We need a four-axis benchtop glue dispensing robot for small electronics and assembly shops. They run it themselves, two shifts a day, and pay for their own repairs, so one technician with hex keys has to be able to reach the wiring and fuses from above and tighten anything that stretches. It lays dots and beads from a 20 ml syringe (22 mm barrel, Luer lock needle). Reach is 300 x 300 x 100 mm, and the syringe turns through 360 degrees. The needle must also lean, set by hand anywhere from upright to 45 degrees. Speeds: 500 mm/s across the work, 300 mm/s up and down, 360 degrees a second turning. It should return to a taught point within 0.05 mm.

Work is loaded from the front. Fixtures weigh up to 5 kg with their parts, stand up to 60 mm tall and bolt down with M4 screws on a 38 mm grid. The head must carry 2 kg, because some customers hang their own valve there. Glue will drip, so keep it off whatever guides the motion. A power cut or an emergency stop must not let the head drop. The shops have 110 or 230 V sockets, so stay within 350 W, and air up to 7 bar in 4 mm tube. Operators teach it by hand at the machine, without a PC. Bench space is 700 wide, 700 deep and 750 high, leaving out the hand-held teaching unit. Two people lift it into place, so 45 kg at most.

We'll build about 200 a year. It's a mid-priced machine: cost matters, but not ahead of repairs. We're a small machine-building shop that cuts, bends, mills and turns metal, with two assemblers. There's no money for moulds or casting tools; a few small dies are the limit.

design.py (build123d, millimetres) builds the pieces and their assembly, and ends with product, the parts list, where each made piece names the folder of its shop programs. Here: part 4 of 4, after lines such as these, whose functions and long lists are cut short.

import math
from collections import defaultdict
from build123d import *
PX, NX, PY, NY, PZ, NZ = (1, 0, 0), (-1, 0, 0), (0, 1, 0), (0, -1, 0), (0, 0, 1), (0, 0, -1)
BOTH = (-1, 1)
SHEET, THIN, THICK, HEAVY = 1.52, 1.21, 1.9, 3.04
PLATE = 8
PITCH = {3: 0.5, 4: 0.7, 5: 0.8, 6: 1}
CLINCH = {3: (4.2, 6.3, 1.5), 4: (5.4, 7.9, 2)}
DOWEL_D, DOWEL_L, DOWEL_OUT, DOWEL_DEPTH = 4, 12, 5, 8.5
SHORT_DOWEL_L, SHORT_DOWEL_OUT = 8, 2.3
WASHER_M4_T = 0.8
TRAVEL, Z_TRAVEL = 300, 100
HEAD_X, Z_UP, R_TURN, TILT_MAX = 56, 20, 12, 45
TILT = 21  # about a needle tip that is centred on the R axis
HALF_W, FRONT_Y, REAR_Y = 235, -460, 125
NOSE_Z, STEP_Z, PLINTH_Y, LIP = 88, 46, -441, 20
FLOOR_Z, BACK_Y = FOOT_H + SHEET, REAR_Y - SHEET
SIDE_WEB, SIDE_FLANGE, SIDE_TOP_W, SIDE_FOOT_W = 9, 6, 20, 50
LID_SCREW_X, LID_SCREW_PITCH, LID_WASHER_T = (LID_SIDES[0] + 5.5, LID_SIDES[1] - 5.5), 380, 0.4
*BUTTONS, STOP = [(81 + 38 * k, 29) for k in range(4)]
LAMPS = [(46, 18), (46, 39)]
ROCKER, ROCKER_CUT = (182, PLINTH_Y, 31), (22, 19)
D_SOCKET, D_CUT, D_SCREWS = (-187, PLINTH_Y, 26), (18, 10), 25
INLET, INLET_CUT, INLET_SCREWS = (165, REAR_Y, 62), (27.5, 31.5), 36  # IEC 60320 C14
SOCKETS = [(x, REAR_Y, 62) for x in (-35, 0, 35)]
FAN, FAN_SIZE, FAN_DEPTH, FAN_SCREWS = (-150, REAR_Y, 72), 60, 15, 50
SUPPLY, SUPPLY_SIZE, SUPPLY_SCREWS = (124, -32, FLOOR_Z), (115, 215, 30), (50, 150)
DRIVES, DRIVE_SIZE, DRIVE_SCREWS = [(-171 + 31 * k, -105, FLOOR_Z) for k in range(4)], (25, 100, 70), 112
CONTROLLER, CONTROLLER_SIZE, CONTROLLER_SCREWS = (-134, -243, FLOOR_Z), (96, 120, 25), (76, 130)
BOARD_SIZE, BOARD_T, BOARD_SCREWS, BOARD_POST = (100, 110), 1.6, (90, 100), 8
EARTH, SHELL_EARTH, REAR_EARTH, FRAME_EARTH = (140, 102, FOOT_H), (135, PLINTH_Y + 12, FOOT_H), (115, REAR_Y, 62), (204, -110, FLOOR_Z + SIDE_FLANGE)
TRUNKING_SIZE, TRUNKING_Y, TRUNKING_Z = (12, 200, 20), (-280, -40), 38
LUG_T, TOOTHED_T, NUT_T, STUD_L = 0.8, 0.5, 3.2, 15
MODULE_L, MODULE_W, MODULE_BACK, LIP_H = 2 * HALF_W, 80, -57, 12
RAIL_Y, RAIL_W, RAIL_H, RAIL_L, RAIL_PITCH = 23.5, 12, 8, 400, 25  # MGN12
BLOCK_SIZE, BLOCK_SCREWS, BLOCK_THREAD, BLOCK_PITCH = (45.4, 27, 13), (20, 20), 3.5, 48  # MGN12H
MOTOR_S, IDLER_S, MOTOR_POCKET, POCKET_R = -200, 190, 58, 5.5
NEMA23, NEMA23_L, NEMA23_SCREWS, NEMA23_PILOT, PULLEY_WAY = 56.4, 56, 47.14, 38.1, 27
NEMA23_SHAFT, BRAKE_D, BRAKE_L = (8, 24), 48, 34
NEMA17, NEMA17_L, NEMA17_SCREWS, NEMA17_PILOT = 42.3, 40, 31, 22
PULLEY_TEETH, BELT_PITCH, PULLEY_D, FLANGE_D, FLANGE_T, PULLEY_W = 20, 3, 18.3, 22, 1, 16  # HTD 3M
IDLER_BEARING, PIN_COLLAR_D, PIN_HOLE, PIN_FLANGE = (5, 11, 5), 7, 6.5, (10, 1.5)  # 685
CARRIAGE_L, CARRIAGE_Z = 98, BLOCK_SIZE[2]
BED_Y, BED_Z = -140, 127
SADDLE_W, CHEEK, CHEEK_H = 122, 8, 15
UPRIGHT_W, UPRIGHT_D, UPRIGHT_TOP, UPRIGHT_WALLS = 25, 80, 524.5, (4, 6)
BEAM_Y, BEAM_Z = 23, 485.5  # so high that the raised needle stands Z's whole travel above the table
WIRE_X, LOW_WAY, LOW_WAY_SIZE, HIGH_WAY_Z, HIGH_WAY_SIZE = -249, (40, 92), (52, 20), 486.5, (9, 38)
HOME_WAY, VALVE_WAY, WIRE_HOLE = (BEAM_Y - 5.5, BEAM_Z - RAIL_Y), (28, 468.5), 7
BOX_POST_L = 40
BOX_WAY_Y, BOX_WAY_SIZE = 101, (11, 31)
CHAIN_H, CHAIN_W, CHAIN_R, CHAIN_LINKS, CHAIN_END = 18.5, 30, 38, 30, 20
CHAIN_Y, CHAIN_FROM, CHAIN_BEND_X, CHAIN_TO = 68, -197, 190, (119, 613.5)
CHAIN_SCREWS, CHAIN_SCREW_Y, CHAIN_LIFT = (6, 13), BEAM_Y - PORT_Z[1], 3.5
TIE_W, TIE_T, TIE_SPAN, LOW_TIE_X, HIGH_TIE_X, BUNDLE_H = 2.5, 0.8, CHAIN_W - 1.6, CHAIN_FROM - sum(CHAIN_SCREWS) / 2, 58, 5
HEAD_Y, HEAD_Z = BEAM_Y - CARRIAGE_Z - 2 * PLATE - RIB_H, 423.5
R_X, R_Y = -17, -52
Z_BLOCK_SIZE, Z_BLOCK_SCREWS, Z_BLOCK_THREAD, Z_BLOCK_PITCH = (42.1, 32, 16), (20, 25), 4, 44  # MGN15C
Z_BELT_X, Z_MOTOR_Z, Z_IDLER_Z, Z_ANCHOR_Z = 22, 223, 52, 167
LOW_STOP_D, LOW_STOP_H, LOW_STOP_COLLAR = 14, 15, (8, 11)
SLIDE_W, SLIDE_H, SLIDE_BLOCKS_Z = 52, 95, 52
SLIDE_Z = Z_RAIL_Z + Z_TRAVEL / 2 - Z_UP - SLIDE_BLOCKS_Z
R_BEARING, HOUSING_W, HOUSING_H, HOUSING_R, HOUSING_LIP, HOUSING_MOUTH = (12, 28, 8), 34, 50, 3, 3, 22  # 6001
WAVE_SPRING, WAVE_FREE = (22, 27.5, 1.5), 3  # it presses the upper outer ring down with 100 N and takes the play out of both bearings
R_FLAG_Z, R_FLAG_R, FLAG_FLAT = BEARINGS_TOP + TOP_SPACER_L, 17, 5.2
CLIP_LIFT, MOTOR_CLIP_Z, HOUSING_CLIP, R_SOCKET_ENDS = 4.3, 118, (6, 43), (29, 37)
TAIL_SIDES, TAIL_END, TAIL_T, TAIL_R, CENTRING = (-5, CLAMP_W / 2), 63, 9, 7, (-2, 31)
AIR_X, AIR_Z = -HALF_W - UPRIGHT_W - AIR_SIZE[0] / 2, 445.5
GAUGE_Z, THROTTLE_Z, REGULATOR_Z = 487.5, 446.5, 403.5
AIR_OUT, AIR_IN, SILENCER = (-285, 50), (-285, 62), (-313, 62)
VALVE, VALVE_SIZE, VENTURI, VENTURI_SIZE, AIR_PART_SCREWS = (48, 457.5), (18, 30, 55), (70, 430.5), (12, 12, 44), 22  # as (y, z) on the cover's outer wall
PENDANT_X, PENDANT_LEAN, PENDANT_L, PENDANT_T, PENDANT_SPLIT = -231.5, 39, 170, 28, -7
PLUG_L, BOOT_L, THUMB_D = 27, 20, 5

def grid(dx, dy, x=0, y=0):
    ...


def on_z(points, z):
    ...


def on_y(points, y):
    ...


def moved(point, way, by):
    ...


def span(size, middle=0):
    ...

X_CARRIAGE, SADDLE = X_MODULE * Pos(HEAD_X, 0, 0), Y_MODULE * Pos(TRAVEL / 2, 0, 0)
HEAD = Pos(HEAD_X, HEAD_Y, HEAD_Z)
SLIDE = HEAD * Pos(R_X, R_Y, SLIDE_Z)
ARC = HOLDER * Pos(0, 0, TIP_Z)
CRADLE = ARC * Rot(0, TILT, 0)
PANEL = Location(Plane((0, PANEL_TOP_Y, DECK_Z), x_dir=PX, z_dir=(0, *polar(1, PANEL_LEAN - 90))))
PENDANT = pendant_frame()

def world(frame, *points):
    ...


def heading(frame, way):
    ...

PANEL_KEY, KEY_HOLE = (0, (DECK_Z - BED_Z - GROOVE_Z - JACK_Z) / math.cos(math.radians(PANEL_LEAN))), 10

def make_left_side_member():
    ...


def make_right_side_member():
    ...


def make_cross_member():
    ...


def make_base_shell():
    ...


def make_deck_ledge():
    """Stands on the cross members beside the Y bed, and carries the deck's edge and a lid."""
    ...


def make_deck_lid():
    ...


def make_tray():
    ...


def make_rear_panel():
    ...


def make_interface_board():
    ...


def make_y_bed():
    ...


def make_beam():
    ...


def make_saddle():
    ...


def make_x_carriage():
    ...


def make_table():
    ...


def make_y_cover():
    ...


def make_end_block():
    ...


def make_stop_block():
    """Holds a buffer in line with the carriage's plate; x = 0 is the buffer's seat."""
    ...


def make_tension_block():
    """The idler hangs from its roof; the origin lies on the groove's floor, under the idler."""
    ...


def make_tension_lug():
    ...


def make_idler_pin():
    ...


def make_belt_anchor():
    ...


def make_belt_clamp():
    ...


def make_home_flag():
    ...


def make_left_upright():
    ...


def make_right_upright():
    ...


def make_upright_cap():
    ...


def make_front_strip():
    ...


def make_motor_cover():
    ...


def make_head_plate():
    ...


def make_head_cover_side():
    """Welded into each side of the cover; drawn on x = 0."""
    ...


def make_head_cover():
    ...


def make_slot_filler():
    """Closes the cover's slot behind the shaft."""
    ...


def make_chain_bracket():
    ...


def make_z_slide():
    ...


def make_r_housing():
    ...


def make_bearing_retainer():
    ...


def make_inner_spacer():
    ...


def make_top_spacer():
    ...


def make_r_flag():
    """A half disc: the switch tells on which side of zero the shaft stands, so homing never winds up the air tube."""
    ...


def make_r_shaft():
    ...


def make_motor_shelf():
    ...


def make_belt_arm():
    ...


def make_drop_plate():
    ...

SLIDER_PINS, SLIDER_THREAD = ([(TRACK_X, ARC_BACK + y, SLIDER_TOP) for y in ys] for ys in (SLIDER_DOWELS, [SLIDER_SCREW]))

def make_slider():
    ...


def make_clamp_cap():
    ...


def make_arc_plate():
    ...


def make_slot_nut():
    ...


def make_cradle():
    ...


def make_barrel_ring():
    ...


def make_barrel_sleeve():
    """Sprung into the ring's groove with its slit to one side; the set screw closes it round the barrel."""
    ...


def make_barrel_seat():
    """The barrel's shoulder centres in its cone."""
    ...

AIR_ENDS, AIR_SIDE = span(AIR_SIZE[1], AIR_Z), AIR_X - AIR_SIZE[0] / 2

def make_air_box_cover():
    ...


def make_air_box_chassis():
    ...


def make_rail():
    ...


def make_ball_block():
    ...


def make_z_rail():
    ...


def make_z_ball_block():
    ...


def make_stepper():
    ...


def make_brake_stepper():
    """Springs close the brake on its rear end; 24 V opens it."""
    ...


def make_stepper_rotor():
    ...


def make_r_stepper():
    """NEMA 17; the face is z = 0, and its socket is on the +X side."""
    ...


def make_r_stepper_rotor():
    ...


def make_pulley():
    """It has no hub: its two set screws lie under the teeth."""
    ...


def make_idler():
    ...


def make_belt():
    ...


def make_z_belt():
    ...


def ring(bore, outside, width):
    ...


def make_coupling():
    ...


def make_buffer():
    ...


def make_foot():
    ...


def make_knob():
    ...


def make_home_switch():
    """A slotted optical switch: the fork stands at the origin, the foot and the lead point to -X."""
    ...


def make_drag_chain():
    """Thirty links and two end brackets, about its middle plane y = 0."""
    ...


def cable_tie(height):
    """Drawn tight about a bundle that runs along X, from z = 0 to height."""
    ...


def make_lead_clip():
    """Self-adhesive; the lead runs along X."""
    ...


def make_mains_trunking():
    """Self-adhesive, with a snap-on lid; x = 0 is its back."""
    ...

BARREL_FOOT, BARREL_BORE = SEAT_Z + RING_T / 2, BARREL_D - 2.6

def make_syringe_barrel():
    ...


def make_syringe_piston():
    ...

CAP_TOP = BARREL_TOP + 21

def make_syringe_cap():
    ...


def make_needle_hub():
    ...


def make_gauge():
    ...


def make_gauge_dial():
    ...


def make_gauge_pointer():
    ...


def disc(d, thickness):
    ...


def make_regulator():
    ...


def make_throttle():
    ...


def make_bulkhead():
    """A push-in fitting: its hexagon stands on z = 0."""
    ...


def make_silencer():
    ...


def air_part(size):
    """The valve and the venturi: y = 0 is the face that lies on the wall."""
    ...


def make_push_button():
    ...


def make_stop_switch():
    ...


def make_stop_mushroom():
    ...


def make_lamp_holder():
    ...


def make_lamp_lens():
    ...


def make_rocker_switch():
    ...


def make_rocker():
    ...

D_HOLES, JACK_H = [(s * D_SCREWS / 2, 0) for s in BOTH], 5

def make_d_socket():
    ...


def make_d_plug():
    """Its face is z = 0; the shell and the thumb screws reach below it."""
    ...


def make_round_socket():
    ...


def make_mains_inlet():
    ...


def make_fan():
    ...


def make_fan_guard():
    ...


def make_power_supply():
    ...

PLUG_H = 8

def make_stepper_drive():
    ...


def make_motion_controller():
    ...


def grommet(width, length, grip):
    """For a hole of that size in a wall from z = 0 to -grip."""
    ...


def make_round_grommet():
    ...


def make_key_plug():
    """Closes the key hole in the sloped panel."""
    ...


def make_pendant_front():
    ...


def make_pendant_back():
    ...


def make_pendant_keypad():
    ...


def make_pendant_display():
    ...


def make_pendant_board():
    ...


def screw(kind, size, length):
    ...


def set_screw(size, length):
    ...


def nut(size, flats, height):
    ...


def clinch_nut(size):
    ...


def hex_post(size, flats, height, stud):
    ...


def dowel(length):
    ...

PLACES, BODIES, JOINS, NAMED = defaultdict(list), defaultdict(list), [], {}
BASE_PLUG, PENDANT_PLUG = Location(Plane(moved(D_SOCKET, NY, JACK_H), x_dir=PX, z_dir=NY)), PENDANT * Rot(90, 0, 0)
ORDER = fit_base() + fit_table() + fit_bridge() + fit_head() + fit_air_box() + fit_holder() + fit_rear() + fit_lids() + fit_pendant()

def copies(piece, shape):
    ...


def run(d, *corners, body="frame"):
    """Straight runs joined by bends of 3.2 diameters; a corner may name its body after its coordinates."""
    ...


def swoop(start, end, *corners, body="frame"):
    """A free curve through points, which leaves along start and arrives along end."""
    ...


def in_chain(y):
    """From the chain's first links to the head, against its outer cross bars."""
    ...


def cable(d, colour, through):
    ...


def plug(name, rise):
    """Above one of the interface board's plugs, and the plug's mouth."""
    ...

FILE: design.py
def wiring():
    black, grey, tube = "black rubber", "grey plastic", "#e6e9e6 plastic"
    drive_top, control_top = FLOOR_Z + DRIVE_SIZE[2] + PLUG_H, FLOOR_Z + CONTROLLER_SIZE[2] + PLUG_H
    drive_x = dict(zip("ZRXY", (x for x, _, _ in DRIVES)))
    motor_y, power_y, signal_y = (DRIVES[0][1] + y for y in (40, 19, -36))
    left, right = (CONTROLLER[0] + s * (CONTROLLER_SIZE[0] / 2 - 7) for s in BOTH)
    front, rear = (CONTROLLER[1] + s * (CONTROLLER_SIZE[1] / 2 - 7) for s in BOTH)
    chain_z, head_z = BEAM_Z + (MODULE_W + CHAIN_H) / 2 - CHAIN_LIFT, CHAIN_TO[1] + CHAIN_H / 2 - CHAIN_LIFT
    chain_end, low_run, high_run = CHAIN_TO[0] - 8, LOW_WAY[1] - 3.5, LOW_WAY[1] + 3.5
    tied, z_motor = CHAIN_TO[1] + BUNDLE_H / 2, HEAD_Z + Z_MOTOR_Z
    z_lead_y, brake_lead_y, r_loop_y, switch_loop_y, switch_y = (HEAD_Y + y for y in (39, 92, -84, -77, -28))

    def from_drive(axis, y):
        x = drive_x[axis]
        return [(x, motor_y, drive_top), (x, motor_y, 113), (x, -25, 113), (x, y, high_run), (WIRE_X, y, high_run)]

    def from_input(k, y):
        x, at = -217 + 4 * k, CONTROLLER[1] - 24 + 12 * k
        return [(left, at, control_top), (left, at, low_run), (x, at, low_run), (x, y, low_run), (WIRE_X, y, low_run)]

    def to_head(d, start, z, box_y, chain_y):
        way = run(d, *start, (WIRE_X, start[-1][1], z), (WIRE_X, box_y, z), (WIRE_X, box_y, chain_z), (box_y - 328, chain_y, chain_z), (CHAIN_FROM, chain_y, chain_z))
        return way + in_chain(chain_y)

    def on_head(d, y, turn_x, *corners):
        return run(d, (chain_end, y, head_z), (chain_end - 9, y, head_z), (HIGH_TIE_X + 26, y, tied), (turn_x, y, tied), *corners, body="head")

    socket_x, socket_y, socket_z = world(SLIDE, (NEMA17 / 2 + CLIP_LIFT, 0, SLIDE_H + PLATE + R_SOCKET_ENDS[0]))[0]
    clip_x, clip_y, _ = world(SLIDE, (HOUSING_CLIP[0], -HOUSING_W / 2 - CLIP_LIFT, 0))[0]

    brake_rise, brake_plug = plug("brake", 62)
    brake_start = [brake_plug, brake_rise, (-60, -249, 62), (-201, -249, 62), (-201, -205, 62), (-201, -170, low_run), (-201, 53, low_run), (WIRE_X, 53, low_run)]
    switch_z, motor_y_end = HEAD_Z + SLIDE_Z + R_FLAG_Z + 3.6, BED_Y - MOTOR_S

    leads = [
        # Motors and the brake
        cable(5, black, to_head(5, from_drive("Z", 34), 498.5, 91.5, 58.3) + on_head(5, 58.3, 30, (30, z_lead_y, z_motor), (HEAD_X + Z_BELT_X - NEMA23 / 2, z_lead_y, z_motor))),
        cable(4, black, to_head(4, from_drive("R", 40), 493, 97.5, 63.1) + on_head(4, 63.1, 13, (13, HEAD_Y + 26, 676.5), (13, r_loop_y + 20, 676.5), (13, r_loop_y, 654.5), (13, r_loop_y, 517.5),
                                                                                       (socket_x, r_loop_y, 517.5, "slide"), (socket_x, r_loop_y, 567.5, "slide"), (socket_x, socket_y, 607.5, "slide"),
                                                                                       (socket_x, socket_y, socket_z, "slide"))),
        cable(5, black, run(5, *from_drive("X", 58.5), (WIRE_X, 58.5, 476), (WIRE_X, 100, 476), (MOTOR_S - NEMA23 / 2, 100, 476))),
        cable(5, black, run(5, *from_drive("Y", motor_y_end)[:2], (drive_x["Y"], motor_y_end, 113), (drive_x["Y"], motor_y_end, 47), (-NEMA23 / 2, motor_y_end, 47))),
        cable(3, black, to_head(3, brake_start, 481, 110.5, 73.5) + on_head(3, 73.5, 36, (36, brake_lead_y, z_motor), (HEAD_X + Z_BELT_X - BRAKE_D / 2, brake_lead_y, z_motor))),
        # Home switches
        cable(3, grey, run(3, *from_input(0, HOME_WAY[0]), (WIRE_X, *HOME_WAY), (-232, *HOME_WAY))),
        cable(3, grey, to_head(3, from_input(2, 45), 488.5, 102.5, 66.9) + on_head(3, 66.9, 8, (13, HEAD_Y + 22, 669.5), (13, switch_loop_y + 16, 669.5), (13, switch_loop_y, 651.5), (13, switch_loop_y, 477.5),
                                                                                   (clip_x, clip_y, 477.5, "slide"), (clip_x, clip_y, 588.5, "slide"), (17.7, clip_y, 588.5, "slide"),
                                                                                   (17.7, switch_y, 588.5, "slide"), (17.7, switch_y, switch_z, "slide"))),
        cable(3, grey, to_head(3, from_input(3, 49), 484.5, 106.5, 70.2) + on_head(3, 70.2, 19, (19, HEAD_Y + 42, 673.5), (19, HEAD_Y + 4, 673.5), (17, HEAD_Y - 5, 666.5))),
        cable(3, grey, run(3, (right, rear - 14, control_top), (right, rear - 14, 126), (right, 104, 126), (-RAIL_Y, 104, 129), (-RAIL_Y, BED_Y + 232, 129))),
    ]
    # Valve and fan; the valve's lead has a loop in the air box, so that the cover can be drawn off
    valve_face = AIR_SIDE + THIN + VALVE_SIZE[1]
    for colour, s in (("red plastic", 0.9), ("black plastic", -0.9)):
        (x, y, z), seat = plug("valve", 62)
        way_y, way_z = VALVE_WAY[0] + s, VALVE_WAY[1]
        leads.append(cable(1.6, colour, run(1.6, moved(seat, PY, s), (x, y + s, z), (-60, s - 261, z), (s - 221, s - 261, z), (s - 221, -100, LOW_WAY[1]), (s - 221, way_y, LOW_WAY[1]), (-246, way_y, LOW_WAY[1]),
                                            (-246, way_y, way_z), (s - 269, way_y, way_z), (s - 269, way_y, 387.5), (s - 269, VALVE[0], 387.5), (s - 269, VALVE[0], way_z + s), (valve_face, VALVE[0], way_z + s))))
        (x, y, z), seat = plug("fan", 58)
        leads.append(cable(1.6, colour, run(1.6, moved(seat, PY, s), (x, y + s, z), (x - s, s - 150, z), (55 + s, s - 150, z), (55 + s, -70, 33), (55 + s, 104 + s, 33), (-95, 104 + s, 33), (-105, 114 + s, 55),
                                            (FAN[0] + FAN_SIZE / 2, 114 + s, 55))))
    for k, (axis, x) in enumerate(drive_x.items()):
        (above, seat), lane, output = plug(f"{axis} drive", 58), -178 + 4.5 * k, left + 5 + 23 * k
        leads += [cable(3, grey, run(3, (output, rear, control_top), (output, rear, 106), (x, signal_y, 106), (x, signal_y, drive_top))),
                  cable(3.4, "red plastic", run(3.4, seat, above, (50, *above[1:]), (-40, lane, 58), (x + 8, lane, 58), (x + 8, lane, 119), (x, power_y, 119), (x, power_y, drive_top)))]

    # Panel: the buttons and the stop's second contact go to the controller; the stop's first contact, the reset button's second and the lamps go to the board
    def behind(spot, depth, aside=0):
        return world(PANEL, (spot[0] + aside, -spot[1], -depth))[0]

    for k, (spot, depth) in enumerate([*[(button, 25) for button in BUTTONS], (STOP, 32)]):
        x, corner = right - 12 - 12 * k, behind(spot, 37 + 4 * k, -3)
        leads.append(cable(3, grey, run(3, behind(spot, depth, -3), corner, (x, *corner[1:]), (x, front, corner[2]), (x, front, control_top))))
    for name, spot, aside, depth, turn, d, rise in (("stop", STOP, 3, 32, 64, 3, 45), ("reset", BUTTONS[1], 3, 25, 34, 3, 45), ("run lamp", LAMPS[0], 0, 14, 24, 2, 44), ("power lamp", LAMPS[1], 0, 14, 24, 2, 40)):
        (x, y, z), seat = plug(name, rise)
        corner = behind(spot, turn, aside)
        leads.append(cable(d, grey, run(d, behind(spot, depth, aside), corner, (x, corner[1], z), (x, y, z), seat)))
    leads.append(cable(4, grey, run(4, moved(D_SOCKET, PY, 12), (D_SOCKET[0], -418, D_SOCKET[2]), (-150, -375, D_SOCKET[2]), (-150, CONTROLLER[1] - CONTROLLER_SIZE[1] / 2, D_SOCKET[2]))))
    above, seat = plug("controller", 66)
    leads.append(cable(4, grey, run(4, seat, above, (right, above[1], 66), (right, above[1], control_top))))
    for k, (x, y, z) in enumerate(SOCKETS):
        lane, end = -45 + 5 * k, CONTROLLER[1] - 12 * k
        leads.append(cable(4, grey, run(4, (x, y - 14, z), (x, 97, z), (x, 97, 25), (x, 30, 25), (lane, -40, 25), (lane, end, 25), (CONTROLLER[0] + CONTROLLER_SIZE[0] / 2, end, 25))))

    # Mains, through the trunking, and 24 V
    terminal_y, terminal_z = SUPPLY[1] - SUPPLY_SIZE[1] / 2, FLOOR_Z + 12
    for colour, s, lane, end in (("brown plastic", 1, 222, 170), ("blue plastic", -1, 218, 160)):
        x, high, low, bend_y = ROCKER[0] + 5 * s, TRUNKING_Z + 5, TRUNKING_Z - 5, -400 - 3 * s
        leads += [cable(2.8, colour, run(2.8, (INLET[0] + 7 * s, REAR_Y - 24, INLET[2]), (INLET[0] + 7 * s, 84 + 3 * s, INLET[2]), (lane, 84 + 3 * s, high), (lane, bend_y, high), (x, bend_y, 35), (x, PLINTH_Y + 20, 35))),
                  cable(2.8, colour, run(2.8, (x, PLINTH_Y + 20, 27), (x, bend_y, 27), (lane, bend_y, low), (lane, 3 * s - 161, low), (end, 3 * s - 161, terminal_z), (end, terminal_y, terminal_z)))]
    first_lug, lug = (moved(EARTH, PZ, SHEET + rise) for rise in (2, 6))
    shell_lug, rear_lug, frame_lug = moved(SHELL_EARTH, PZ, SHEET + 2), moved(REAR_EARTH, NY, SHEET + 2), moved(FRAME_EARTH, PZ, 1.5)
    leads += [cable(2.8, "#9ab520 plastic", run(2.8, *corners)) for corners in (
        [(INLET[0], REAR_Y - 24, INLET[2] + 7), (INLET[0], 86, INLET[2] + 7), (EARTH[0], 86, first_lug[2]), moved(first_lug, NY, 4)],
        [moved(lug, NY, 4), (EARTH[0], 80, lug[2] + 3), (186, 80, 38), (186, -171, 38), (150, -171, terminal_z), (150, terminal_y, terminal_z)],
        [moved(lug, PX, 4), (172, *lug[1:]), (196, 70, 42), (196, -345, 42), (163, -375, 42), (163, shell_lug[1], 38), (163, *shell_lug[1:]), moved(shell_lug, PX, 4)],
        [moved(lug, PY, 4), (EARTH[0], 116, lug[2]), (frame_lug[0], 116, 30), (frame_lug[0], frame_lug[1] + 40, 30), moved(frame_lug, PY, 4)],
        [moved(lug, NX, 4), (rear_lug[0], *lug[1:]), (*rear_lug[:2], 40), moved(rear_lug, NZ, 4)])]
    for colour, s, end in (("red plastic", -1, 94), ("black plastic", 1, 114)):
        (x, y, z), seat = plug("supply", 51)
        leads.append(cable(3, colour, run(3, (end, terminal_y, terminal_z), (end, 3 * s - 164, terminal_z), (end, 3 * s - 164, z), (x + 2.5 * s, y, z), moved(seat, PX, 2.5 * s))))

    # Pendant
    leads.append(cable(4.5, "#d9560f plastic", swoop(NY, heading(PENDANT, PY), *world(BASE_PLUG, (0, 0, BOOT_L)), (-186, -497, 23), (-191, -527, 16), (-206, -553, 19), (-227, -565, 25), (-250, -562, 31), (-270, -543, 37),
                                                   (-276, -515, 30), (-272, -487, 14), (-281, -464, 5), (-302, -467, 3), (-317, -509, 3), (-316, -572, 3), (-286, -604, 3), (-252, -614, 3), (-233, -600, 3),
                                                   (PENDANT_X, -559, 3), *world(PENDANT_PLUG, (0, 0, BOOT_L)))))

    # Air: inlet, regulator, valve, chain, syringe; and regulator, throttle, venturi, silencer
    low, top = AIR_ENDS
    (valve_low, valve_top), (venturi_low, venturi_top) = span(VALVE_SIZE[2], VALVE[1]), span(VENTURI_SIZE[2], VENTURI[1])
    venturi_x, regulator_top, regulator_back = AIR_SIDE + THIN + VENTURI_SIZE[1] / 2, REGULATOR_Z + 18, THIN + 39
    cap_top, cap_way = world(CRADLE, (0, 0, CAP_TOP))[0], heading(CRADLE, NZ)
    leads += [cable(4, "blue plastic", through) for through in (
        run(4, (*AIR_IN, low + 12), (*AIR_IN, 412.5), (-292, regulator_back, 412.5)),
        run(4, (-305, regulator_back, 396.5), (-305, 53.5, 396.5), (-305, 53.5, valve_low)),
        swoop(PZ, PZ, (-302, VALVE[0], valve_top), (*AIR_OUT, top - 12)),
        run(4, (AIR_X, 20, regulator_top), (AIR_X, 20, THROTTLE_Z - 8)),
        swoop(PZ, PZ, (-305, 33, regulator_top), (-304, 33, THROTTLE_Z), (AIR_X, 33, GAUGE_Z - 9)),
        run(4, (AIR_X, 30, THROTTLE_Z), (AIR_X + 2, VENTURI[0], THROTTLE_Z), (venturi_x + VENTURI_SIZE[1] / 2, VENTURI[0], THROTTLE_Z)),
        run(4, (venturi_x, VENTURI[0], venturi_top), (venturi_x, VENTURI[0], 470.5), (venturi_x, VALVE[0] + VALVE_SIZE[0] / 2, 470.5)),
        swoop(NZ, NZ, (venturi_x, VENTURI[0], venturi_low), (*SILENCER, low + 12)))]
    arch = swoop(PZ, (1, 0, -0.1), (*AIR_OUT, top + 9.5), (-292, 50, 567.5), (-293, 51, 588.5), (-285, 54, 603.5), (-268, 58, 608.5), (-245, 64, 599.5), (-222, 72, 575.5), (-200, 77.5, 546.5), (-178, 77.5, 534.5))
    # The bow behind the head is the tube's slack for Z at its lowest, with R half a turn round and the syringe at its flattest
    bow = [(30, 82, 619.5), (14, 101, 627.5), (15, 124, 650.5), (38, 128, 677.5), (63, 106, 692.5), (81, 55, 696.5)]
    hang = [(x, HEAD_Y + y, *rest) for x, y, *rest in ((96, 27, 694.5), (114, 6, 685.5), (132, -8, 664.5), (149, -21, 627.5), (160, -32, 581.5), (162, -38, 547.5), (157, -42, 512.5), (147, -44, 482.5),
                                                       (135, -44, 452.5), (119, -42, 426.5, "slide"), (101, -40, 405.5, "slide"))]
    fall = swoop(NX, cap_way, (chain_end, 77.5, head_z), (HIGH_TIE_X + 26, 77.5, tied), (HIGH_TIE_X, 77.5, tied), (HIGH_TIE_X - 4, 77.5, tied), *bow, *hang, (*cap_top, "cradle"), body="head")
    return leads + [cable(4, tube, arch + in_chain(77.5) + fall)]


if __name__ == "__main__":
    assembly = Compound(children=[
        *copies("Cross member", make_cross_member()),  # Cross member
        *copies("Left side member", make_left_side_member()),  # Left side member
        *copies("Right side member", make_right_side_member()),  # Right side member
        *copies("Base shell", make_base_shell()),  # Base shell
        *copies("Push button", make_push_button()),  # Push button
        *copies("Stop switch", make_stop_switch()),  # Stop switch
        *copies("Stop mushroom", make_stop_mushroom()),  # Stop mushroom
        *copies("Lamp holder", make_lamp_holder()),  # Lamp holder
        *copies("Run lamp", make_lamp_lens()),  # Run lamp
        *copies("Power lamp", make_lamp_lens()),  # Power lamp
        *copies("Rocker switch", make_rocker_switch()),  # Rocker switch
        *copies("Rocker", make_rocker()),  # Rocker
        *copies("D socket", make_d_socket()),  # D socket
        *copies("Y bed", make_y_bed()),  # Y bed
        *copies("Rail", make_rail()),  # Rail
        *copies("Ball block", make_ball_block()),  # Ball block
        *copies("Stop block", make_stop_block()),  # Stop block
        *copies("Buffer", make_buffer()),  # Buffer
        *copies("Deck ledge", make_deck_ledge()),  # Deck ledge
        *copies("Deck lid", make_deck_lid()),  # Deck lid
        *copies("Mains trunking", make_mains_trunking()),  # Mains trunking
        *copies("Home switch", make_home_switch()),  # Home switch
        *copies("Stepper", make_stepper()),  # Stepper
        *copies("Stepper rotor", make_stepper_rotor()),  # Stepper rotor
        *copies("Brake stepper", make_brake_stepper()),  # Brake stepper
        *copies("Brake stepper rotor", make_stepper_rotor()),  # Brake stepper rotor
        *copies("Pulley", make_pulley()),  # Pulley
        *copies("Idler", make_idler()),  # Idler
        *copies("Idler bearing inner ring", ring(IDLER_BEARING[0], 6.9, IDLER_BEARING[2])),  # Idler bearing inner ring
        *copies("Idler bearing outer ring", ring(7.3, *IDLER_BEARING[1:])),  # Idler bearing outer ring
        *copies("Tension block", make_tension_block()),  # Tension block
        *copies("Idler pin", make_idler_pin()),  # Idler pin
        *copies("Tension lug", make_tension_lug()),  # Tension lug
        *copies("Belt anchor", make_belt_anchor()),  # Belt anchor
        *copies("Belt clamp", make_belt_clamp()),  # Belt clamp
        *copies("Belt", make_belt()),  # Belt
        *copies("Tray", make_tray()),  # Tray
        *copies("Earth lug", ring(4.3, 8, LUG_T)),  # Earth lug
        *copies("Toothed washer", ring(4.3, 8, TOOTHED_T)),  # Toothed washer
        *copies("Power supply", make_power_supply()),  # Power supply
        *copies("Stepper drive", make_stepper_drive()),  # Stepper drive
        *copies("Motion controller", make_motion_controller()),  # Motion controller
        *copies("Interface board", make_interface_board()),  # Interface board
        *copies("Foot", make_foot()),  # Foot
        *copies("Rear panel", make_rear_panel()),  # Rear panel
        *copies("Mains inlet", make_mains_inlet()),  # Mains inlet
        *copies("Fan", make_fan()),  # Fan
        *copies("Fan guard", make_fan_guard()),  # Fan guard
        *copies("Round socket", make_round_socket()),  # Round socket
        *copies("Saddle", make_saddle()),  # Saddle
        *copies("Home flag", make_home_flag()),  # Home flag
        *copies("End block", make_end_block()),  # End block
        *copies("Y cover", make_y_cover()),  # Y cover
        *copies("Knob", make_knob()),  # Knob
        *copies("Table", make_table()),  # Table
        *copies("Left upright", make_left_upright()),  # Left upright
        *copies("Beam", make_beam()),  # Beam
        *copies("Right upright", make_right_upright()),  # Right upright
        *copies("Upright cap", make_upright_cap()),  # Upright cap
        *copies("Motor cover", make_motor_cover()),  # Motor cover
        *copies("Oblong grommet", grommet(*BOX_WAY_SIZE, THIN)),  # Oblong grommet
        *copies("Upper grommet", grommet(*HIGH_WAY_SIZE, UPRIGHT_WALLS[1])),  # Upper grommet
        *copies("Lower grommet", grommet(*LOW_WAY_SIZE, SIDE_WEB + UPRIGHT_WALLS[0])),  # Lower grommet
        *copies("Round grommet", make_round_grommet()),  # Round grommet
        *copies("Key plug", make_key_plug()),  # Key plug
        *copies("Slot filler", make_slot_filler()),  # Slot filler
        *copies("Hex post", hex_post(4, 7, BOX_POST_L, 6)),  # Hex post
        *copies("X carriage", make_x_carriage()),  # X carriage
        *copies("Front strip", make_front_strip()),  # Front strip
        *copies("Head plate", make_head_plate()),  # Head plate
        *copies("Z rail", make_z_rail()),  # Z rail
        *copies("Z ball block", make_z_ball_block()),  # Z ball block
        *copies("Low stop collar", ring(4.3, *LOW_STOP_COLLAR)),  # Low stop collar
        *copies("Low stop sleeve", ring(LOW_STOP_COLLAR[0], LOW_STOP_D, LOW_STOP_H)),  # Low stop sleeve
        *copies("Z belt", make_z_belt()),  # Z belt
        *copies("Z slide", make_z_slide()),  # Z slide
        *copies("Belt arm", make_belt_arm()),  # Belt arm
        *copies("R shaft", make_r_shaft()),  # R shaft
        *copies("R bearing inner ring", ring(R_BEARING[0], 17.1, R_BEARING[2])),  # R bearing inner ring
        *copies("R bearing outer ring", ring(17.7, *R_BEARING[1:])),  # R bearing outer ring
        *copies("Inner spacer", make_inner_spacer()),  # Inner spacer
        *copies("Wave spring", ring(*WAVE_SPRING)),  # Wave spring
        *copies("R housing", make_r_housing()),  # R housing
        *copies("Bearing retainer", make_bearing_retainer()),  # Bearing retainer
        *copies("Top spacer", make_top_spacer()),  # Top spacer
        *copies("R flag", make_r_flag()),  # R flag
        *copies("Coupling", make_coupling()),  # Coupling
        *copies("Motor shelf", make_motor_shelf()),  # Motor shelf
        *copies("R stepper", make_r_stepper()),  # R stepper
        *copies("R stepper rotor", make_r_stepper_rotor()),  # R stepper rotor
        *copies("Chain bracket", make_chain_bracket()),  # Chain bracket
        *copies("Drag chain", make_drag_chain()),  # Drag chain
        *copies("Lower cable tie", cable_tie((CHAIN_H + BUNDLE_H) / 2 - CHAIN_LIFT - TIE_T)),  # Lower cable tie
        *copies("Upper cable tie", cable_tie(HEAVY + BUNDLE_H)),  # Upper cable tie
        *copies("Lead clip", make_lead_clip()),  # Lead clip
        *copies("Head cover", make_head_cover()),  # Head cover
        *copies("Head cover side", make_head_cover_side()),  # Head cover side
        *copies("Air box chassis", make_air_box_chassis()),  # Air box chassis
        *copies("Solenoid valve", air_part(VALVE_SIZE)),  # Solenoid valve
        *copies("Venturi", air_part(VENTURI_SIZE)),  # Venturi
        *copies("Air box cover", make_air_box_cover()),  # Air box cover
        *copies("Gauge", make_gauge()),  # Gauge
        *copies("Gauge dial", make_gauge_dial()),  # Gauge dial
        *copies("Gauge pointer", make_gauge_pointer()),  # Gauge pointer
        *copies("Gauge glass", disc(34, 1)),  # Gauge glass
        *copies("Throttle", make_throttle()),  # Throttle
        *copies("Regulator", make_regulator()),  # Regulator
        *copies("Regulator ring", ring(26, 31, 6)),  # Regulator ring
        *copies("Bulkhead", make_bulkhead()),  # Bulkhead
        *copies("Silencer", make_silencer()),  # Silencer
        *copies("Cradle", make_cradle()),  # Cradle
        *copies("Barrel ring", make_barrel_ring()),  # Barrel ring
        *copies("Barrel sleeve", make_barrel_sleeve()),  # Barrel sleeve
        *copies("Barrel seat", make_barrel_seat()),  # Barrel seat
        *copies("Drop plate", make_drop_plate()),  # Drop plate
        *copies("Slider", make_slider()),  # Slider
        *copies("Arc plate", make_arc_plate()),  # Arc plate
        *copies("Clamp cap", make_clamp_cap()),  # Clamp cap
        *copies("Syringe barrel", make_syringe_barrel()),  # Syringe barrel
        *copies("Syringe piston", make_syringe_piston()),  # Syringe piston
        *copies("Syringe cap", make_syringe_cap()),  # Syringe cap
        *copies("Needle hub", make_needle_hub()),  # Needle hub
        *copies("Needle", ring(0.6, 0.9, 15)),  # Needle
        *copies("Pendant plug", make_d_plug()),  # Pendant plug
        *copies("Pendant front", make_pendant_front()),  # Pendant front
        *copies("Pendant back", make_pendant_back()),  # Pendant back
        *copies("Pendant keypad", make_pendant_keypad()),  # Pendant keypad
        *copies("Pendant display", make_pendant_display()),  # Pendant display
        *copies("Pendant board", make_pendant_board()),  # Pendant board
        *copies("Dowel", dowel(DOWEL_L)),  # Dowel
        *copies("Short dowel", dowel(SHORT_DOWEL_L)),  # Short dowel
        *copies("Clinch nut M4", clinch_nut(4)),  # Clinch nut M4
        *copies("Panel nut M16", nut(16, 19, 3)),  # Panel nut M16
        *copies("Panel nut M6", nut(6, 8, 2)),  # Panel nut M6
        *copies("Jack screw", hex_post(3, 5, JACK_H, 5)),  # Jack screw
        *copies("Washer M3", ring(3.2, 7, 0.5)),  # Washer M3
        *copies("Washer M4", ring(4.3, 9, WASHER_M4_T)),  # Washer M4
        *copies("Washer M6", ring(6.4, 12, 1.6)),  # Washer M6
        *copies("Clinch nut M3", clinch_nut(3)),  # Clinch nut M3
        *copies("Standoff", ring(3, CLINCH[3][0], BOARD_POST)),  # Standoff
        *copies("Earth stud", disc(4, STUD_L)),  # Earth stud
        *copies("Nut M4", nut(4, 7, NUT_T)),  # Nut M4
        *copies("Nylon-insert nut M4", nut(4, 7, 5)),  # Nylon-insert nut M4
        *copies("Nut M3", nut(3, 5.5, 2.4)),  # Nut M3
        *copies("Locknut", nut(12, 18, 6)),  # Locknut
        *copies("Gauge nut", ring(36, 42, 4)),  # Gauge nut
        *copies("Throttle nut", ring(12, 14.5, 3)),  # Throttle nut
        *copies("Panel nut M12", nut(12, 14, 3)),  # Panel nut M12
        *copies("Slot nut", make_slot_nut()),  # Slot nut
        *copies("Lock screw", screw("button", 4, 12)),  # Lock screw
        *copies("Toothed washer M3", ring(3.2, 6, LID_WASHER_T)),  # Toothed washer M3
        *copies("Button screw M3x12", screw("button", 3, 12)),  # Button screw M3x12
        *copies("Button screw M3x6", screw("button", 3, 6)),  # Button screw M3x6
        *copies("Button screw M3x8", screw("button", 3, 8)),  # Button screw M3x8
        *copies("Button screw M4x25", screw("button", 4, 25)),  # Button screw M4x25
        *copies("Button screw M4x6", screw("button", 4, 6)),  # Button screw M4x6
        *copies("Button screw M4x8", screw("button", 4, 8)),  # Button screw M4x8
        *copies("Cap screw M3x10", screw("cap", 3, 10)),  # Cap screw M3x10
        *copies("Cap screw M3x12", screw("cap", 3, 12)),  # Cap screw M3x12
        *copies("Cap screw M3x16", screw("cap", 3, 16)),  # Cap screw M3x16
        *copies("Cap screw M3x20", screw("cap", 3, 20)),  # Cap screw M3x20
        *copies("Cap screw M3x8", screw("cap", 3, 8)),  # Cap screw M3x8
        *copies("Cap screw M4x10", screw("cap", 4, 10)),  # Cap screw M4x10
        *copies("Cap screw M4x12", screw("cap", 4, 12)),  # Cap screw M4x12
        *copies("Cap screw M4x16", screw("cap", 4, 16)),  # Cap screw M4x16
        *copies("Cap screw M6x12", screw("cap", 6, 12)),  # Cap screw M6x12
        *copies("Cap screw M6x16", screw("cap", 6, 16)),  # Cap screw M6x16
        *copies("Cap screw M6x30", screw("cap", 6, 30)),  # Cap screw M6x30
        *copies("Countersunk screw M3x10", screw("sunk", 3, 10)),  # Countersunk screw M3x10
        *copies("Countersunk screw M3x12", screw("sunk", 3, 12)),  # Countersunk screw M3x12
        *copies("Countersunk screw M6x25", screw("sunk", 6, 25)),  # Countersunk screw M6x25
        *copies("Set screw M3x3", set_screw(3, 3)),  # Set screw M3x3
        *copies("Set screw M4x5", set_screw(4, 5)),  # Set screw M4x5
    ])

    AL, EXTRUDED, STEEL = "aluminium 6061-T6", "aluminium 6063-T6", "steel DC01"
    PAINT, CLEAR_ANODISED, GOLD, BLACK = "#d2d4d5 paint", "aluminium", "#b9800f anodised", "#26272a anodised"

    def made(material, finish, *names):
        return {name: {"folder": name.lower().replace(" ", "_"), "material": material, "finish": finish} for name in names}

    def bought(name, material, finish, grams=None, threads=()):
        return {"bought": name, "material": material, "finish": finish, **({"grams": grams} if grams else {}), **({"threads": list(threads)} if threads else {})}

    def threads(male, d, points, way, depth, pitch=None):
        return [{"male": male, "d": d, "pitch": pitch or PITCH[d], "from": p, "to": moved(p, way, depth)} for p in points]

    def stem(d, pitch, start, end):
        return threads(True, d, [(0, 0, start)], PZ, end - start, pitch)

    def bore(d, pitch, height):
        return threads(False, d, [(0, 0, 0)], PZ, height, pitch)

    STEPPER, R_STEPPER = "stepper motor NEMA 23, 1.8 deg, 1.2 N m, 2.8 A, 24 V", "stepper motor NEMA 17, 1.8 deg, 0.45 N m, 1.5 A, 24 V"
    BRAKE_STEPPER = f"{STEPPER}, with power-off brake 1.5 N m, 24 V 5 W"
    GUIDE, Z_GUIDE, SYRINGE_SET = "linear guide MGN12H, 400 rail", "linear guide MGN15C, 190 rail", "dispensing syringe 20 ml with piston, air cap and Luer lock needle"
    TEACH, GAUGE, LAMP = "teach pendant 24 V 2 W, 320 x 240 display", "pressure gauge 40, 0 to 10 bar", "panel indicator 6 mm, LED 20 mA"
    STOP_BUTTON, POWER_SWITCH = "emergency stop button 16 mm, twist release, two closed contacts, 24 V 3 A", "rocker switch, two-pole, 250 V 16 A"
    LOW_STOP_UNIT = f"rubber stop bush {LOW_STOP_D} x {LOW_STOP_H} with bonded steel collar, for M4"
    STANDARD = {"Cap screw": "ISO4762", "Button screw": "ISO7380", "Countersunk screw": "ISO10642", "Set screw": "ISO4026",
                "Nut": "ISO4032", "Nylon-insert nut": "ISO10511", "Washer": "ISO7089", "Clinch nut": "CLINCH"}

    def pulley_joints(axis):
        drive = NAMED[axis]
        return [{"name": f"{axis} {part}", "type": "hinge", "on": drive["on"], "moves": f"{axis} {part}", "at": tuple(drive[spot].position), "axis": heading(drive["frame"], PZ)}
                for part, spot in (("rotor", "wheel"), ("idler", "roller"))]

    def belt_couples(axis, sign):
        drive = NAMED[axis]
        return [{"follows": f"{axis} rotor", "drive": axis, "ratio": sign * 360 / (PULLEY_TEETH * BELT_PITCH), "between": [drive["pulley"], drive["anchor"]], "belt": drive["belt"]},
                {"follows": f"{axis} idler", "drive": f"{axis} rotor", "between": [drive["idler"], drive["pulley"]], "belt": drive["belt"]}]

    product = {
        "name": "Desktop glue dispensing robot, four axes",
        "yearly": 200,
        "pieces": {
            **made(STEEL, PAINT, "Base shell", "Deck lid", "Tray", "Rear panel", "Y cover", "Motor cover", "Air box cover", "Air box chassis", "Head cover", "Head cover side", "Chain bracket"),
            **made(STEEL, "zinc steel", "Belt clamp", "Home flag", "R flag", "Bearing retainer", "Slot filler", "Deck ledge"),
            **made("stainless steel 304", "stainless steel", "Slot nut"),
            "Barrel sleeve": {"folder": "barrel_sleeve", "material": "stainless steel 304", "finish": "stainless steel", "flexible": True},
            **made(EXTRUDED, PAINT, "Left side member", "Right side member"),
            **made(EXTRUDED, CLEAR_ANODISED, "Y bed", "Beam", "Left upright", "Right upright"),
            **made("aluminium 5052-H32", CLEAR_ANODISED, "Upright cap", "Front strip"),
            **made(AL, CLEAR_ANODISED, "Cross member", "End block", "X carriage", "Stop block", "Tension block", "Tension lug", "Belt anchor", "Head plate", "Z slide", "R housing",
                   "Motor shelf", "Belt arm", "Inner spacer", "Top spacer"),
            **made(AL, BLACK, "Table", "Saddle"),
            **made(AL, GOLD, "Drop plate", "Clamp cap", "Slider", "Arc plate", "Cradle", "Barrel ring", "Barrel seat"),
            **made("stainless steel 303", "stainless steel", "Idler pin", "R shaft"),
            **made("FR4", "green", "Interface board"),
            "Rail": bought(GUIDE, "steel", "steel", 255),
            "Ball block": bought(GUIDE, "steel", "steel", 54, threads(False, 3, on_z(grid(*BLOCK_SCREWS), BLOCK_SIZE[2]), NZ, BLOCK_THREAD)),
            "Z rail": bought(Z_GUIDE, "steel", "steel", 200),
            "Z ball block": bought(Z_GUIDE, "steel", "steel", 59, threads(False, 3, on_z(grid(*Z_BLOCK_SCREWS), Z_BLOCK_SIZE[2]), NZ, Z_BLOCK_THREAD)),
            "Stepper": bought(STEPPER, "steel", "black paint", 540),
            "Stepper rotor": bought(STEPPER, "steel", "steel", 180),
            "Brake stepper": bought(BRAKE_STEPPER, "steel", "black paint", 830),
            "Brake stepper rotor": bought(BRAKE_STEPPER, "steel", "steel", 200),
            "R stepper": bought(R_STEPPER, "steel", "black paint", 220, threads(False, 3, on_z(grid(NEMA17_SCREWS, NEMA17_SCREWS), 0), NZ, 5)),
            "R stepper rotor": bought(R_STEPPER, "steel", "steel", 60),
            "Pulley": bought("timing pulley HTD 3M, 20 teeth, bore 8, without hub", "aluminium", "aluminium", 9, [t for way in (PX, PY) for t in threads(False, 3, [moved((0, 0, 0), way, 3.4)], way, 4.6)]),
            "Idler": bought("toothed idler HTD 3M, 20 teeth, for two 685 bearings", "aluminium", "aluminium", 7),
            "Belt": bought("timing belt HTD 3M, 15 wide, 840 long, steel cord", "rubber", "black rubber"),
            "Z belt": bought("timing belt HTD 3M, 15 wide, 402 long, steel cord", "rubber", "black rubber"),
            **{f"{use} bearing {side} ring": {"bought": f"BEARING {size}"} for use, size in (("Idler", 685), ("R", 6001)) for side in ("inner", "outer")},
            "Wave spring": bought(f"wave spring washer {WAVE_SPRING[0]} x {WAVE_SPRING[1]}, free height {WAVE_FREE}, 100 N at {WAVE_SPRING[2]}", "spring steel", "blackened steel", 0.6),
            "Coupling": bought("clamp coupling 20 x 25, bores 5 and 8", "aluminium", "aluminium", 18),
            "Buffer": bought("polyurethane buffer 10 x 10, 90 Shore A, with M4 stud", "TPU", "black rubber", 2, stem(4, 0.7, -6, 0)),
            "Low stop collar": bought(LOW_STOP_UNIT, "steel", "zinc steel"),
            "Low stop sleeve": bought(LOW_STOP_UNIT, "rubber", "black rubber"),
            "Foot": bought("rubber foot 30 x 15 with M6 stud", "rubber", "black rubber", 18, stem(6, 1, -10, 0)),
            "Knob": bought("knurled thumb screw M4 x 8", "steel", "black plastic", 3, stem(4, 0.7, -8, 0)),
            "Home switch": bought("slotted optical switch 24 V with lead", "PC", "black plastic"),
            "Drag chain": bought("drag chain 15 x 25, R38, 30 links, with end brackets", "PA6", "black plastic"),
            **{f"{end} cable tie": bought(f"cable tie {TIE_W} x {length}", "PA6", "black plastic") for end, length in (("Lower", 100), ("Upper", 120))},
            "Mains trunking": bought("self-adhesive mini trunking 20 x 12, 200 long", "PVC", "white plastic"),
            "Lead clip": bought("self-adhesive cable clip for 3 to 4 mm", "PA6", "white plastic"),
            **{f"{kind} grommet": bought(f"rubber grommet {size}", "rubber", "black rubber") for kind, size in (("Oblong", "11 x 31"), ("Upper", "9 x 38"), ("Lower", "20 x 52"), ("Round", WIRE_HOLE))},
            "Key plug": bought(f"rubber hole plug {KEY_HOLE}", "rubber", "black rubber"),
            "Syringe barrel": bought(SYRINGE_SET, "PP", "#e4ded4 plastic"),
            "Syringe piston": bought(SYRINGE_SET, "HDPE", "white plastic"),
            "Syringe cap": bought(SYRINGE_SET, "PP", "#12633a plastic"),
            "Needle hub": bought(SYRINGE_SET, "PP", "#c995a0 plastic"),
            "Needle": bought(SYRINGE_SET, "stainless steel", "stainless steel"),
            "Gauge": bought(GAUGE, "brass", "chrome", 60, stem(36, 1, -12, 0)),
            "Gauge dial": bought(GAUGE, "aluminium", "#c9cddb paint"),
            "Gauge pointer": bought(GAUGE, "aluminium", "black paint"),
            "Gauge glass": bought(GAUGE, "PC", "clear"),
            "Gauge nut": bought("panel ring nut M36 x 1", "brass", "chrome", threads=bore(36, 1, 4)),
            "Regulator": bought("air pressure regulator 0.5 to 7 bar, push-in ports", "PA6", "black plastic", 130, stem(26, 1.5, -THIN, 8 - THIN)),
            "Regulator ring": bought("panel ring nut M26 x 1.5", "PA6", "#a3121c plastic", threads=bore(26, 1.5, 6)),
            "Throttle": bought("needle throttle valve, push-in 4 mm", "brass", "black plastic", 30, stem(12, 1, -THIN, 5)),
            "Throttle nut": bought("panel ring nut M12 x 1", "brass", "chrome", threads=bore(12, 1, 3)),
            "Bulkhead": bought("push-in bulkhead fitting M12 x 1", "brass", "chrome", threads=stem(12, 1, -12, 0)),
            "Silencer": bought("sintered silencer with bulkhead thread M12 x 1", "brass", "#5c5540 paint", threads=stem(12, 1, -12, 0)),
            "Solenoid valve": bought("solenoid valve 3/2, 24 V 2.5 W, 8 bar", "aluminium", "aluminium", 70, threads(False, 3, [(0, 0, s * AIR_PART_SCREWS / 2) for s in BOTH], NY, 6)),
            "Venturi": bought("vacuum ejector, 0.5 mm nozzle", "aluminium", "black plastic", 14, threads(False, 3, [(0, 0, s * AIR_PART_SCREWS / 2) for s in BOTH], NY, 6)),
            "Push button": bought("metal push button 16 mm, two-pole, 24 V 2 A", "stainless steel", "stainless steel", 16, stem(16, 1, -16, 0)),

            "Stop switch": bought(STOP_BUTTON, "PA6", "#d9a400 plastic", 12, stem(16, 1, -14, 0)),
            "Stop mushroom": bought(STOP_BUTTON, "PA6", "#c0141c plastic"),
            "Lamp holder": bought(LAMP, "brass", "chrome", threads=stem(6, 0.5, -14, 0)),
            "Run lamp": bought(LAMP, "PC", "#1c2f66 plastic"),
            "Power lamp": bought(LAMP, "PC", "#a3201c plastic"),
            "Rocker switch": bought(POWER_SWITCH, "PA6", "black plastic"),
            "Rocker": bought(POWER_SWITCH, "PC", "#8f1414 plastic"),
            "D socket": bought("DE-9 socket with threaded inserts", "PBT-GF30", "steel", threads=threads(False, 3, on_z(D_HOLES, -SHEET), NZ, 4)),
            "Jack screw": bought("D-sub jack screw M3", "brass", "chrome", threads=stem(3, 0.5, -5, 0) + threads(False, 3, [(0, 0, JACK_H)], NZ, 4)),
            "Pendant plug": bought("DE-9 moulded plug with thumb screws", "PVC", "#d9560f plastic", threads=threads(True, 3, on_z(D_HOLES, 0), NZ, 3)),
            "Round socket": bought("GX16 panel socket, 4 pins", "zinc", "chrome", 14, stem(16, 1, -9, 0)),
            "Mains inlet": bought("IEC C14 inlet 250 V 10 A with 4 A fuse", "PA6", "black plastic"),
            "Fan": bought("fan 60 x 15, 24 V 2 W", "PBT-GF30", "black plastic"),
            "Fan guard": bought("wire fan guard 60", "steel", "chrome"),
            "Power supply": bought("enclosed power supply 110/230 V to 24 V 14.6 A 350 W", "aluminium", "aluminium", 760, threads(False, 4, on_z(grid(*SUPPLY_SCREWS), 0), PZ, 5.5)),
            "Stepper drive": bought("microstepping driver 24 V 4.2 A", "aluminium", "black paint", 230),
            "Motion controller": bought("four-axis dispensing motion controller 24 V 5 W", "aluminium", "#30343a paint", 380),
            "Pendant front": bought(TEACH, "ABS", "#17181c plastic", threads=threads(False, 3, on_y(D_HOLES, 0), PY, 5)),
            "Pendant back": bought(TEACH, "ABS", "#d9560f plastic"),
            "Pendant keypad": bought(TEACH, "silicone", "#9fb2bd plastic"),
            "Pendant display": bought(TEACH, "acrylic", "#050607 plastic"),
            "Pendant board": bought(TEACH, "FR4", "green plastic"),
            **{f"Panel nut M{d}": bought(f"panel nut M{d} x {pitch}", "brass", "chrome", threads=bore(d, pitch, h)) for d, pitch, h in ((16, 1, 3), (12, 1, 3), (6, 0.5, 2))},
            "Hex post": bought(f"hex spacer M4 x {BOX_POST_L}, male and female", "brass", "brass", threads=stem(4, 0.7, -6, 0) + threads(False, 4, [(0, 0, BOX_POST_L)], NZ, 9)),
            "Earth lug": bought("ring terminal M4", "copper", "tin"),
            "Toothed washer": bought("DIN6798 toothed lock washer M4", "steel", "zinc steel"),
            "Lock screw": {"bought": "ISO7380 M4x12", "finish": "zinc steel"},
            "Toothed washer M3": bought("DIN6798 toothed lock washer M3", "steel", "zinc steel"),
            "Locknut": {"bought": "ISO4035 M12x1"},
            "Standoff": {"bought": f"STANDOFF M3x{BOARD_POST}"},
            "Earth stud": {"bought": f"STUD M4x{STUD_L}"},
            "Dowel": {"bought": f"ISO2338 {DOWEL_D}x{DOWEL_L}"},
            "Short dowel": {"bought": f"ISO2338 {DOWEL_D}x{SHORT_DOWEL_L}"},
            **{piece: {"bought": f"{STANDARD[kind]} {size}", "finish": "zinc steel"} for piece in PLACES for kind, _, size in [piece.rpartition(" ")] if kind in STANDARD},
        },
        "bodies": dict(BODIES),
        # The locknut, the pulleys' set screws and all screws of the drives, the table and the head but those that are set by hand go in with thread locker
        "joins": JOINS,
        "joints": [
            {"name": "Y", "type": "slide", "on": "frame", "moves": "table", "at": tuple(SADDLE.position), "axis": PY, "range": [0, TRAVEL]},
            {"name": "X", "type": "slide", "on": "frame", "moves": "head", "at": tuple(X_CARRIAGE.position), "axis": PX, "range": [-TRAVEL / 2 - HEAD_X, TRAVEL / 2 - HEAD_X]},
            # At the bottom of Z this needle just meets the bare table
            {"name": "Z", "type": "slide", "on": "head", "moves": "slide", "at": world(HEAD, (R_X, 0, SLIDE_Z + SLIDE_BLOCKS_Z))[0], "axis": PZ, "range": [Z_UP - Z_TRAVEL, Z_UP]},
            {"name": "R", "type": "hinge", "on": "slide", "moves": "spindle", "at": tuple(SLIDE.position), "axis": PZ, "range": [-180 - R_TURN, 180 - R_TURN]},
            {"name": "centring", "type": "slide", "on": "spindle", "moves": "slider", "at": world(ARC, *SLIDER_THREAD)[0], "axis": heading(ARC, NY), "range": CENTRING, "holds_by": ["Slider-1", "Drop plate-1"]},
            # On the R axis the syringe leans 20 degrees or more; to stand it more upright, the slider is drawn forward
            {"name": "tilt", "type": "hinge", "on": "slider", "moves": "cradle", "at": tuple(ARC.position), "axis": heading(ARC, PY), "range": [-TILT, TILT_MAX - TILT], "after": {"centring": CENTRING[1]},
             "holds_by": ["Slot nut-1", "Arc plate-1"]},
            *[joint for axis in "XYZ" for joint in pulley_joints(axis)],
        ],
        "couples": belt_couples("X", -1) + belt_couples("Y", 1) + belt_couples("Z", 1),
        # 1.2 N m holding and 0.7 N m running on a pitch radius of 9.55; without power, Z's brake holds 157 N against 34 N of slide and payload
        "drives": [*[{"joint": axis, "by": NAMED[axis]["motor"], "rated": 73, "peak": 125, "speed": 500} for axis in "XY"],
                   {"joint": "Z", "by": NAMED["Z"]["motor"], "rated": 73, "peak": 125, "speed": 300, "brake": True},
                   {"joint": "R", "by": ["R stepper-1", "R stepper rotor-1"], "rated": 0.35, "peak": 0.45, "speed": 360}],
        "tools": [{"on": "Needle-1", "at": tuple(CRADLE.position), "payload_kg": 2}, {"on": "Table-1", "at": world(SADDLE, (0, 0, CARRIAGE_Z + 2 * PLATE + CHEEK_H))[0], "payload_kg": 5}],
        "slings": [["Drag chain-1", "frame", "head"]],
        "beside": [name for name in BODIES["frame"] if name.startswith("Pendant") and name != "Pendant plug-1"],
        # Mains, 110 or 230 V, 350 W: fused inlet, two-pole rocker, power supply; earth from the inlet to the tray's stud, and on to the supply, the shell, the frame and the rear panel.
        # 24 V, 14.6 A: supply to the interface board, which splits it behind two fuses.
        # 24 V fused at 2 A: the controller with the pendant (0.3 A), the fan (0.1 A), the power lamp and the stop loop.
        # Stop loop, 0.4 A: the stop button's first contact and a relay that the reset button latches; it feeds both relays' coils, the valve (0.1 A), the Z brake (0.2 A) and the run lamp.
        # 24 V fused at 10 A, 7 A at most: the latching relay charges the four drives through 4.7 ohm, and the 16 A main relay closes 80 ms later.
        # X, Y and Z motors (2.8 A a phase) and R motor (1.5 A): one drive each, four-core leads; step and direction come from the controller.
        # Four home switches, three buttons, the stop button's second contact, the pendant and the three rear sockets: controller inputs.
        # Valve and Z brake: controller outputs, through the board's transistors. The brake closes with the stop loop, when the drives lose their supply, or when the 24 V sag to 20.4 V, before the drives let go.
        # No motor has an encoder. The leads for Z, its brake and R, and the syringe's tube go up the left upright and through the drag chain.
        "cables": wiring(),
        "order": ORDER,
        "show": [
            {"move": {"Y": 205, "X": -60, "Z": 15}, "seconds": 1.2},
            {"move": {"Z": -78.5}, "seconds": 0.8},
            {"move": {"Y": 255}, "seconds": 0.5},
            {"move": {"R": 78}, "seconds": 0.4},
            {"move": {"X": 10}, "seconds": 0.6},
            {"move": {"R": -100, "Y": 175}, "seconds": 1},
            {"move": {"X": -70}, "seconds": 0.6},
            {"move": {"Z": 0}, "seconds": 0.7},
            {"move": {"X": 0, "Y": 0, "R": 0}, "seconds": 1},
        ],
        "spec": {"grams": 38000, "volts": 230, "watts": 350, "loads": [{"on": "Table-1", "newtons": 50, "way": NZ}, {"on": "Drop plate-1", "newtons": 20, "way": NZ}, {"in": "Syringe barrel-1", "bar": 7}],
                 "flows": [{"of": "glue", "bar": 7, "in": world(CRADLE, (0, 0, BARREL_FOOT + 3))[0], "out": world(CRADLE, (0, 0, 1))[0], "bore": 0.5}]},
    }
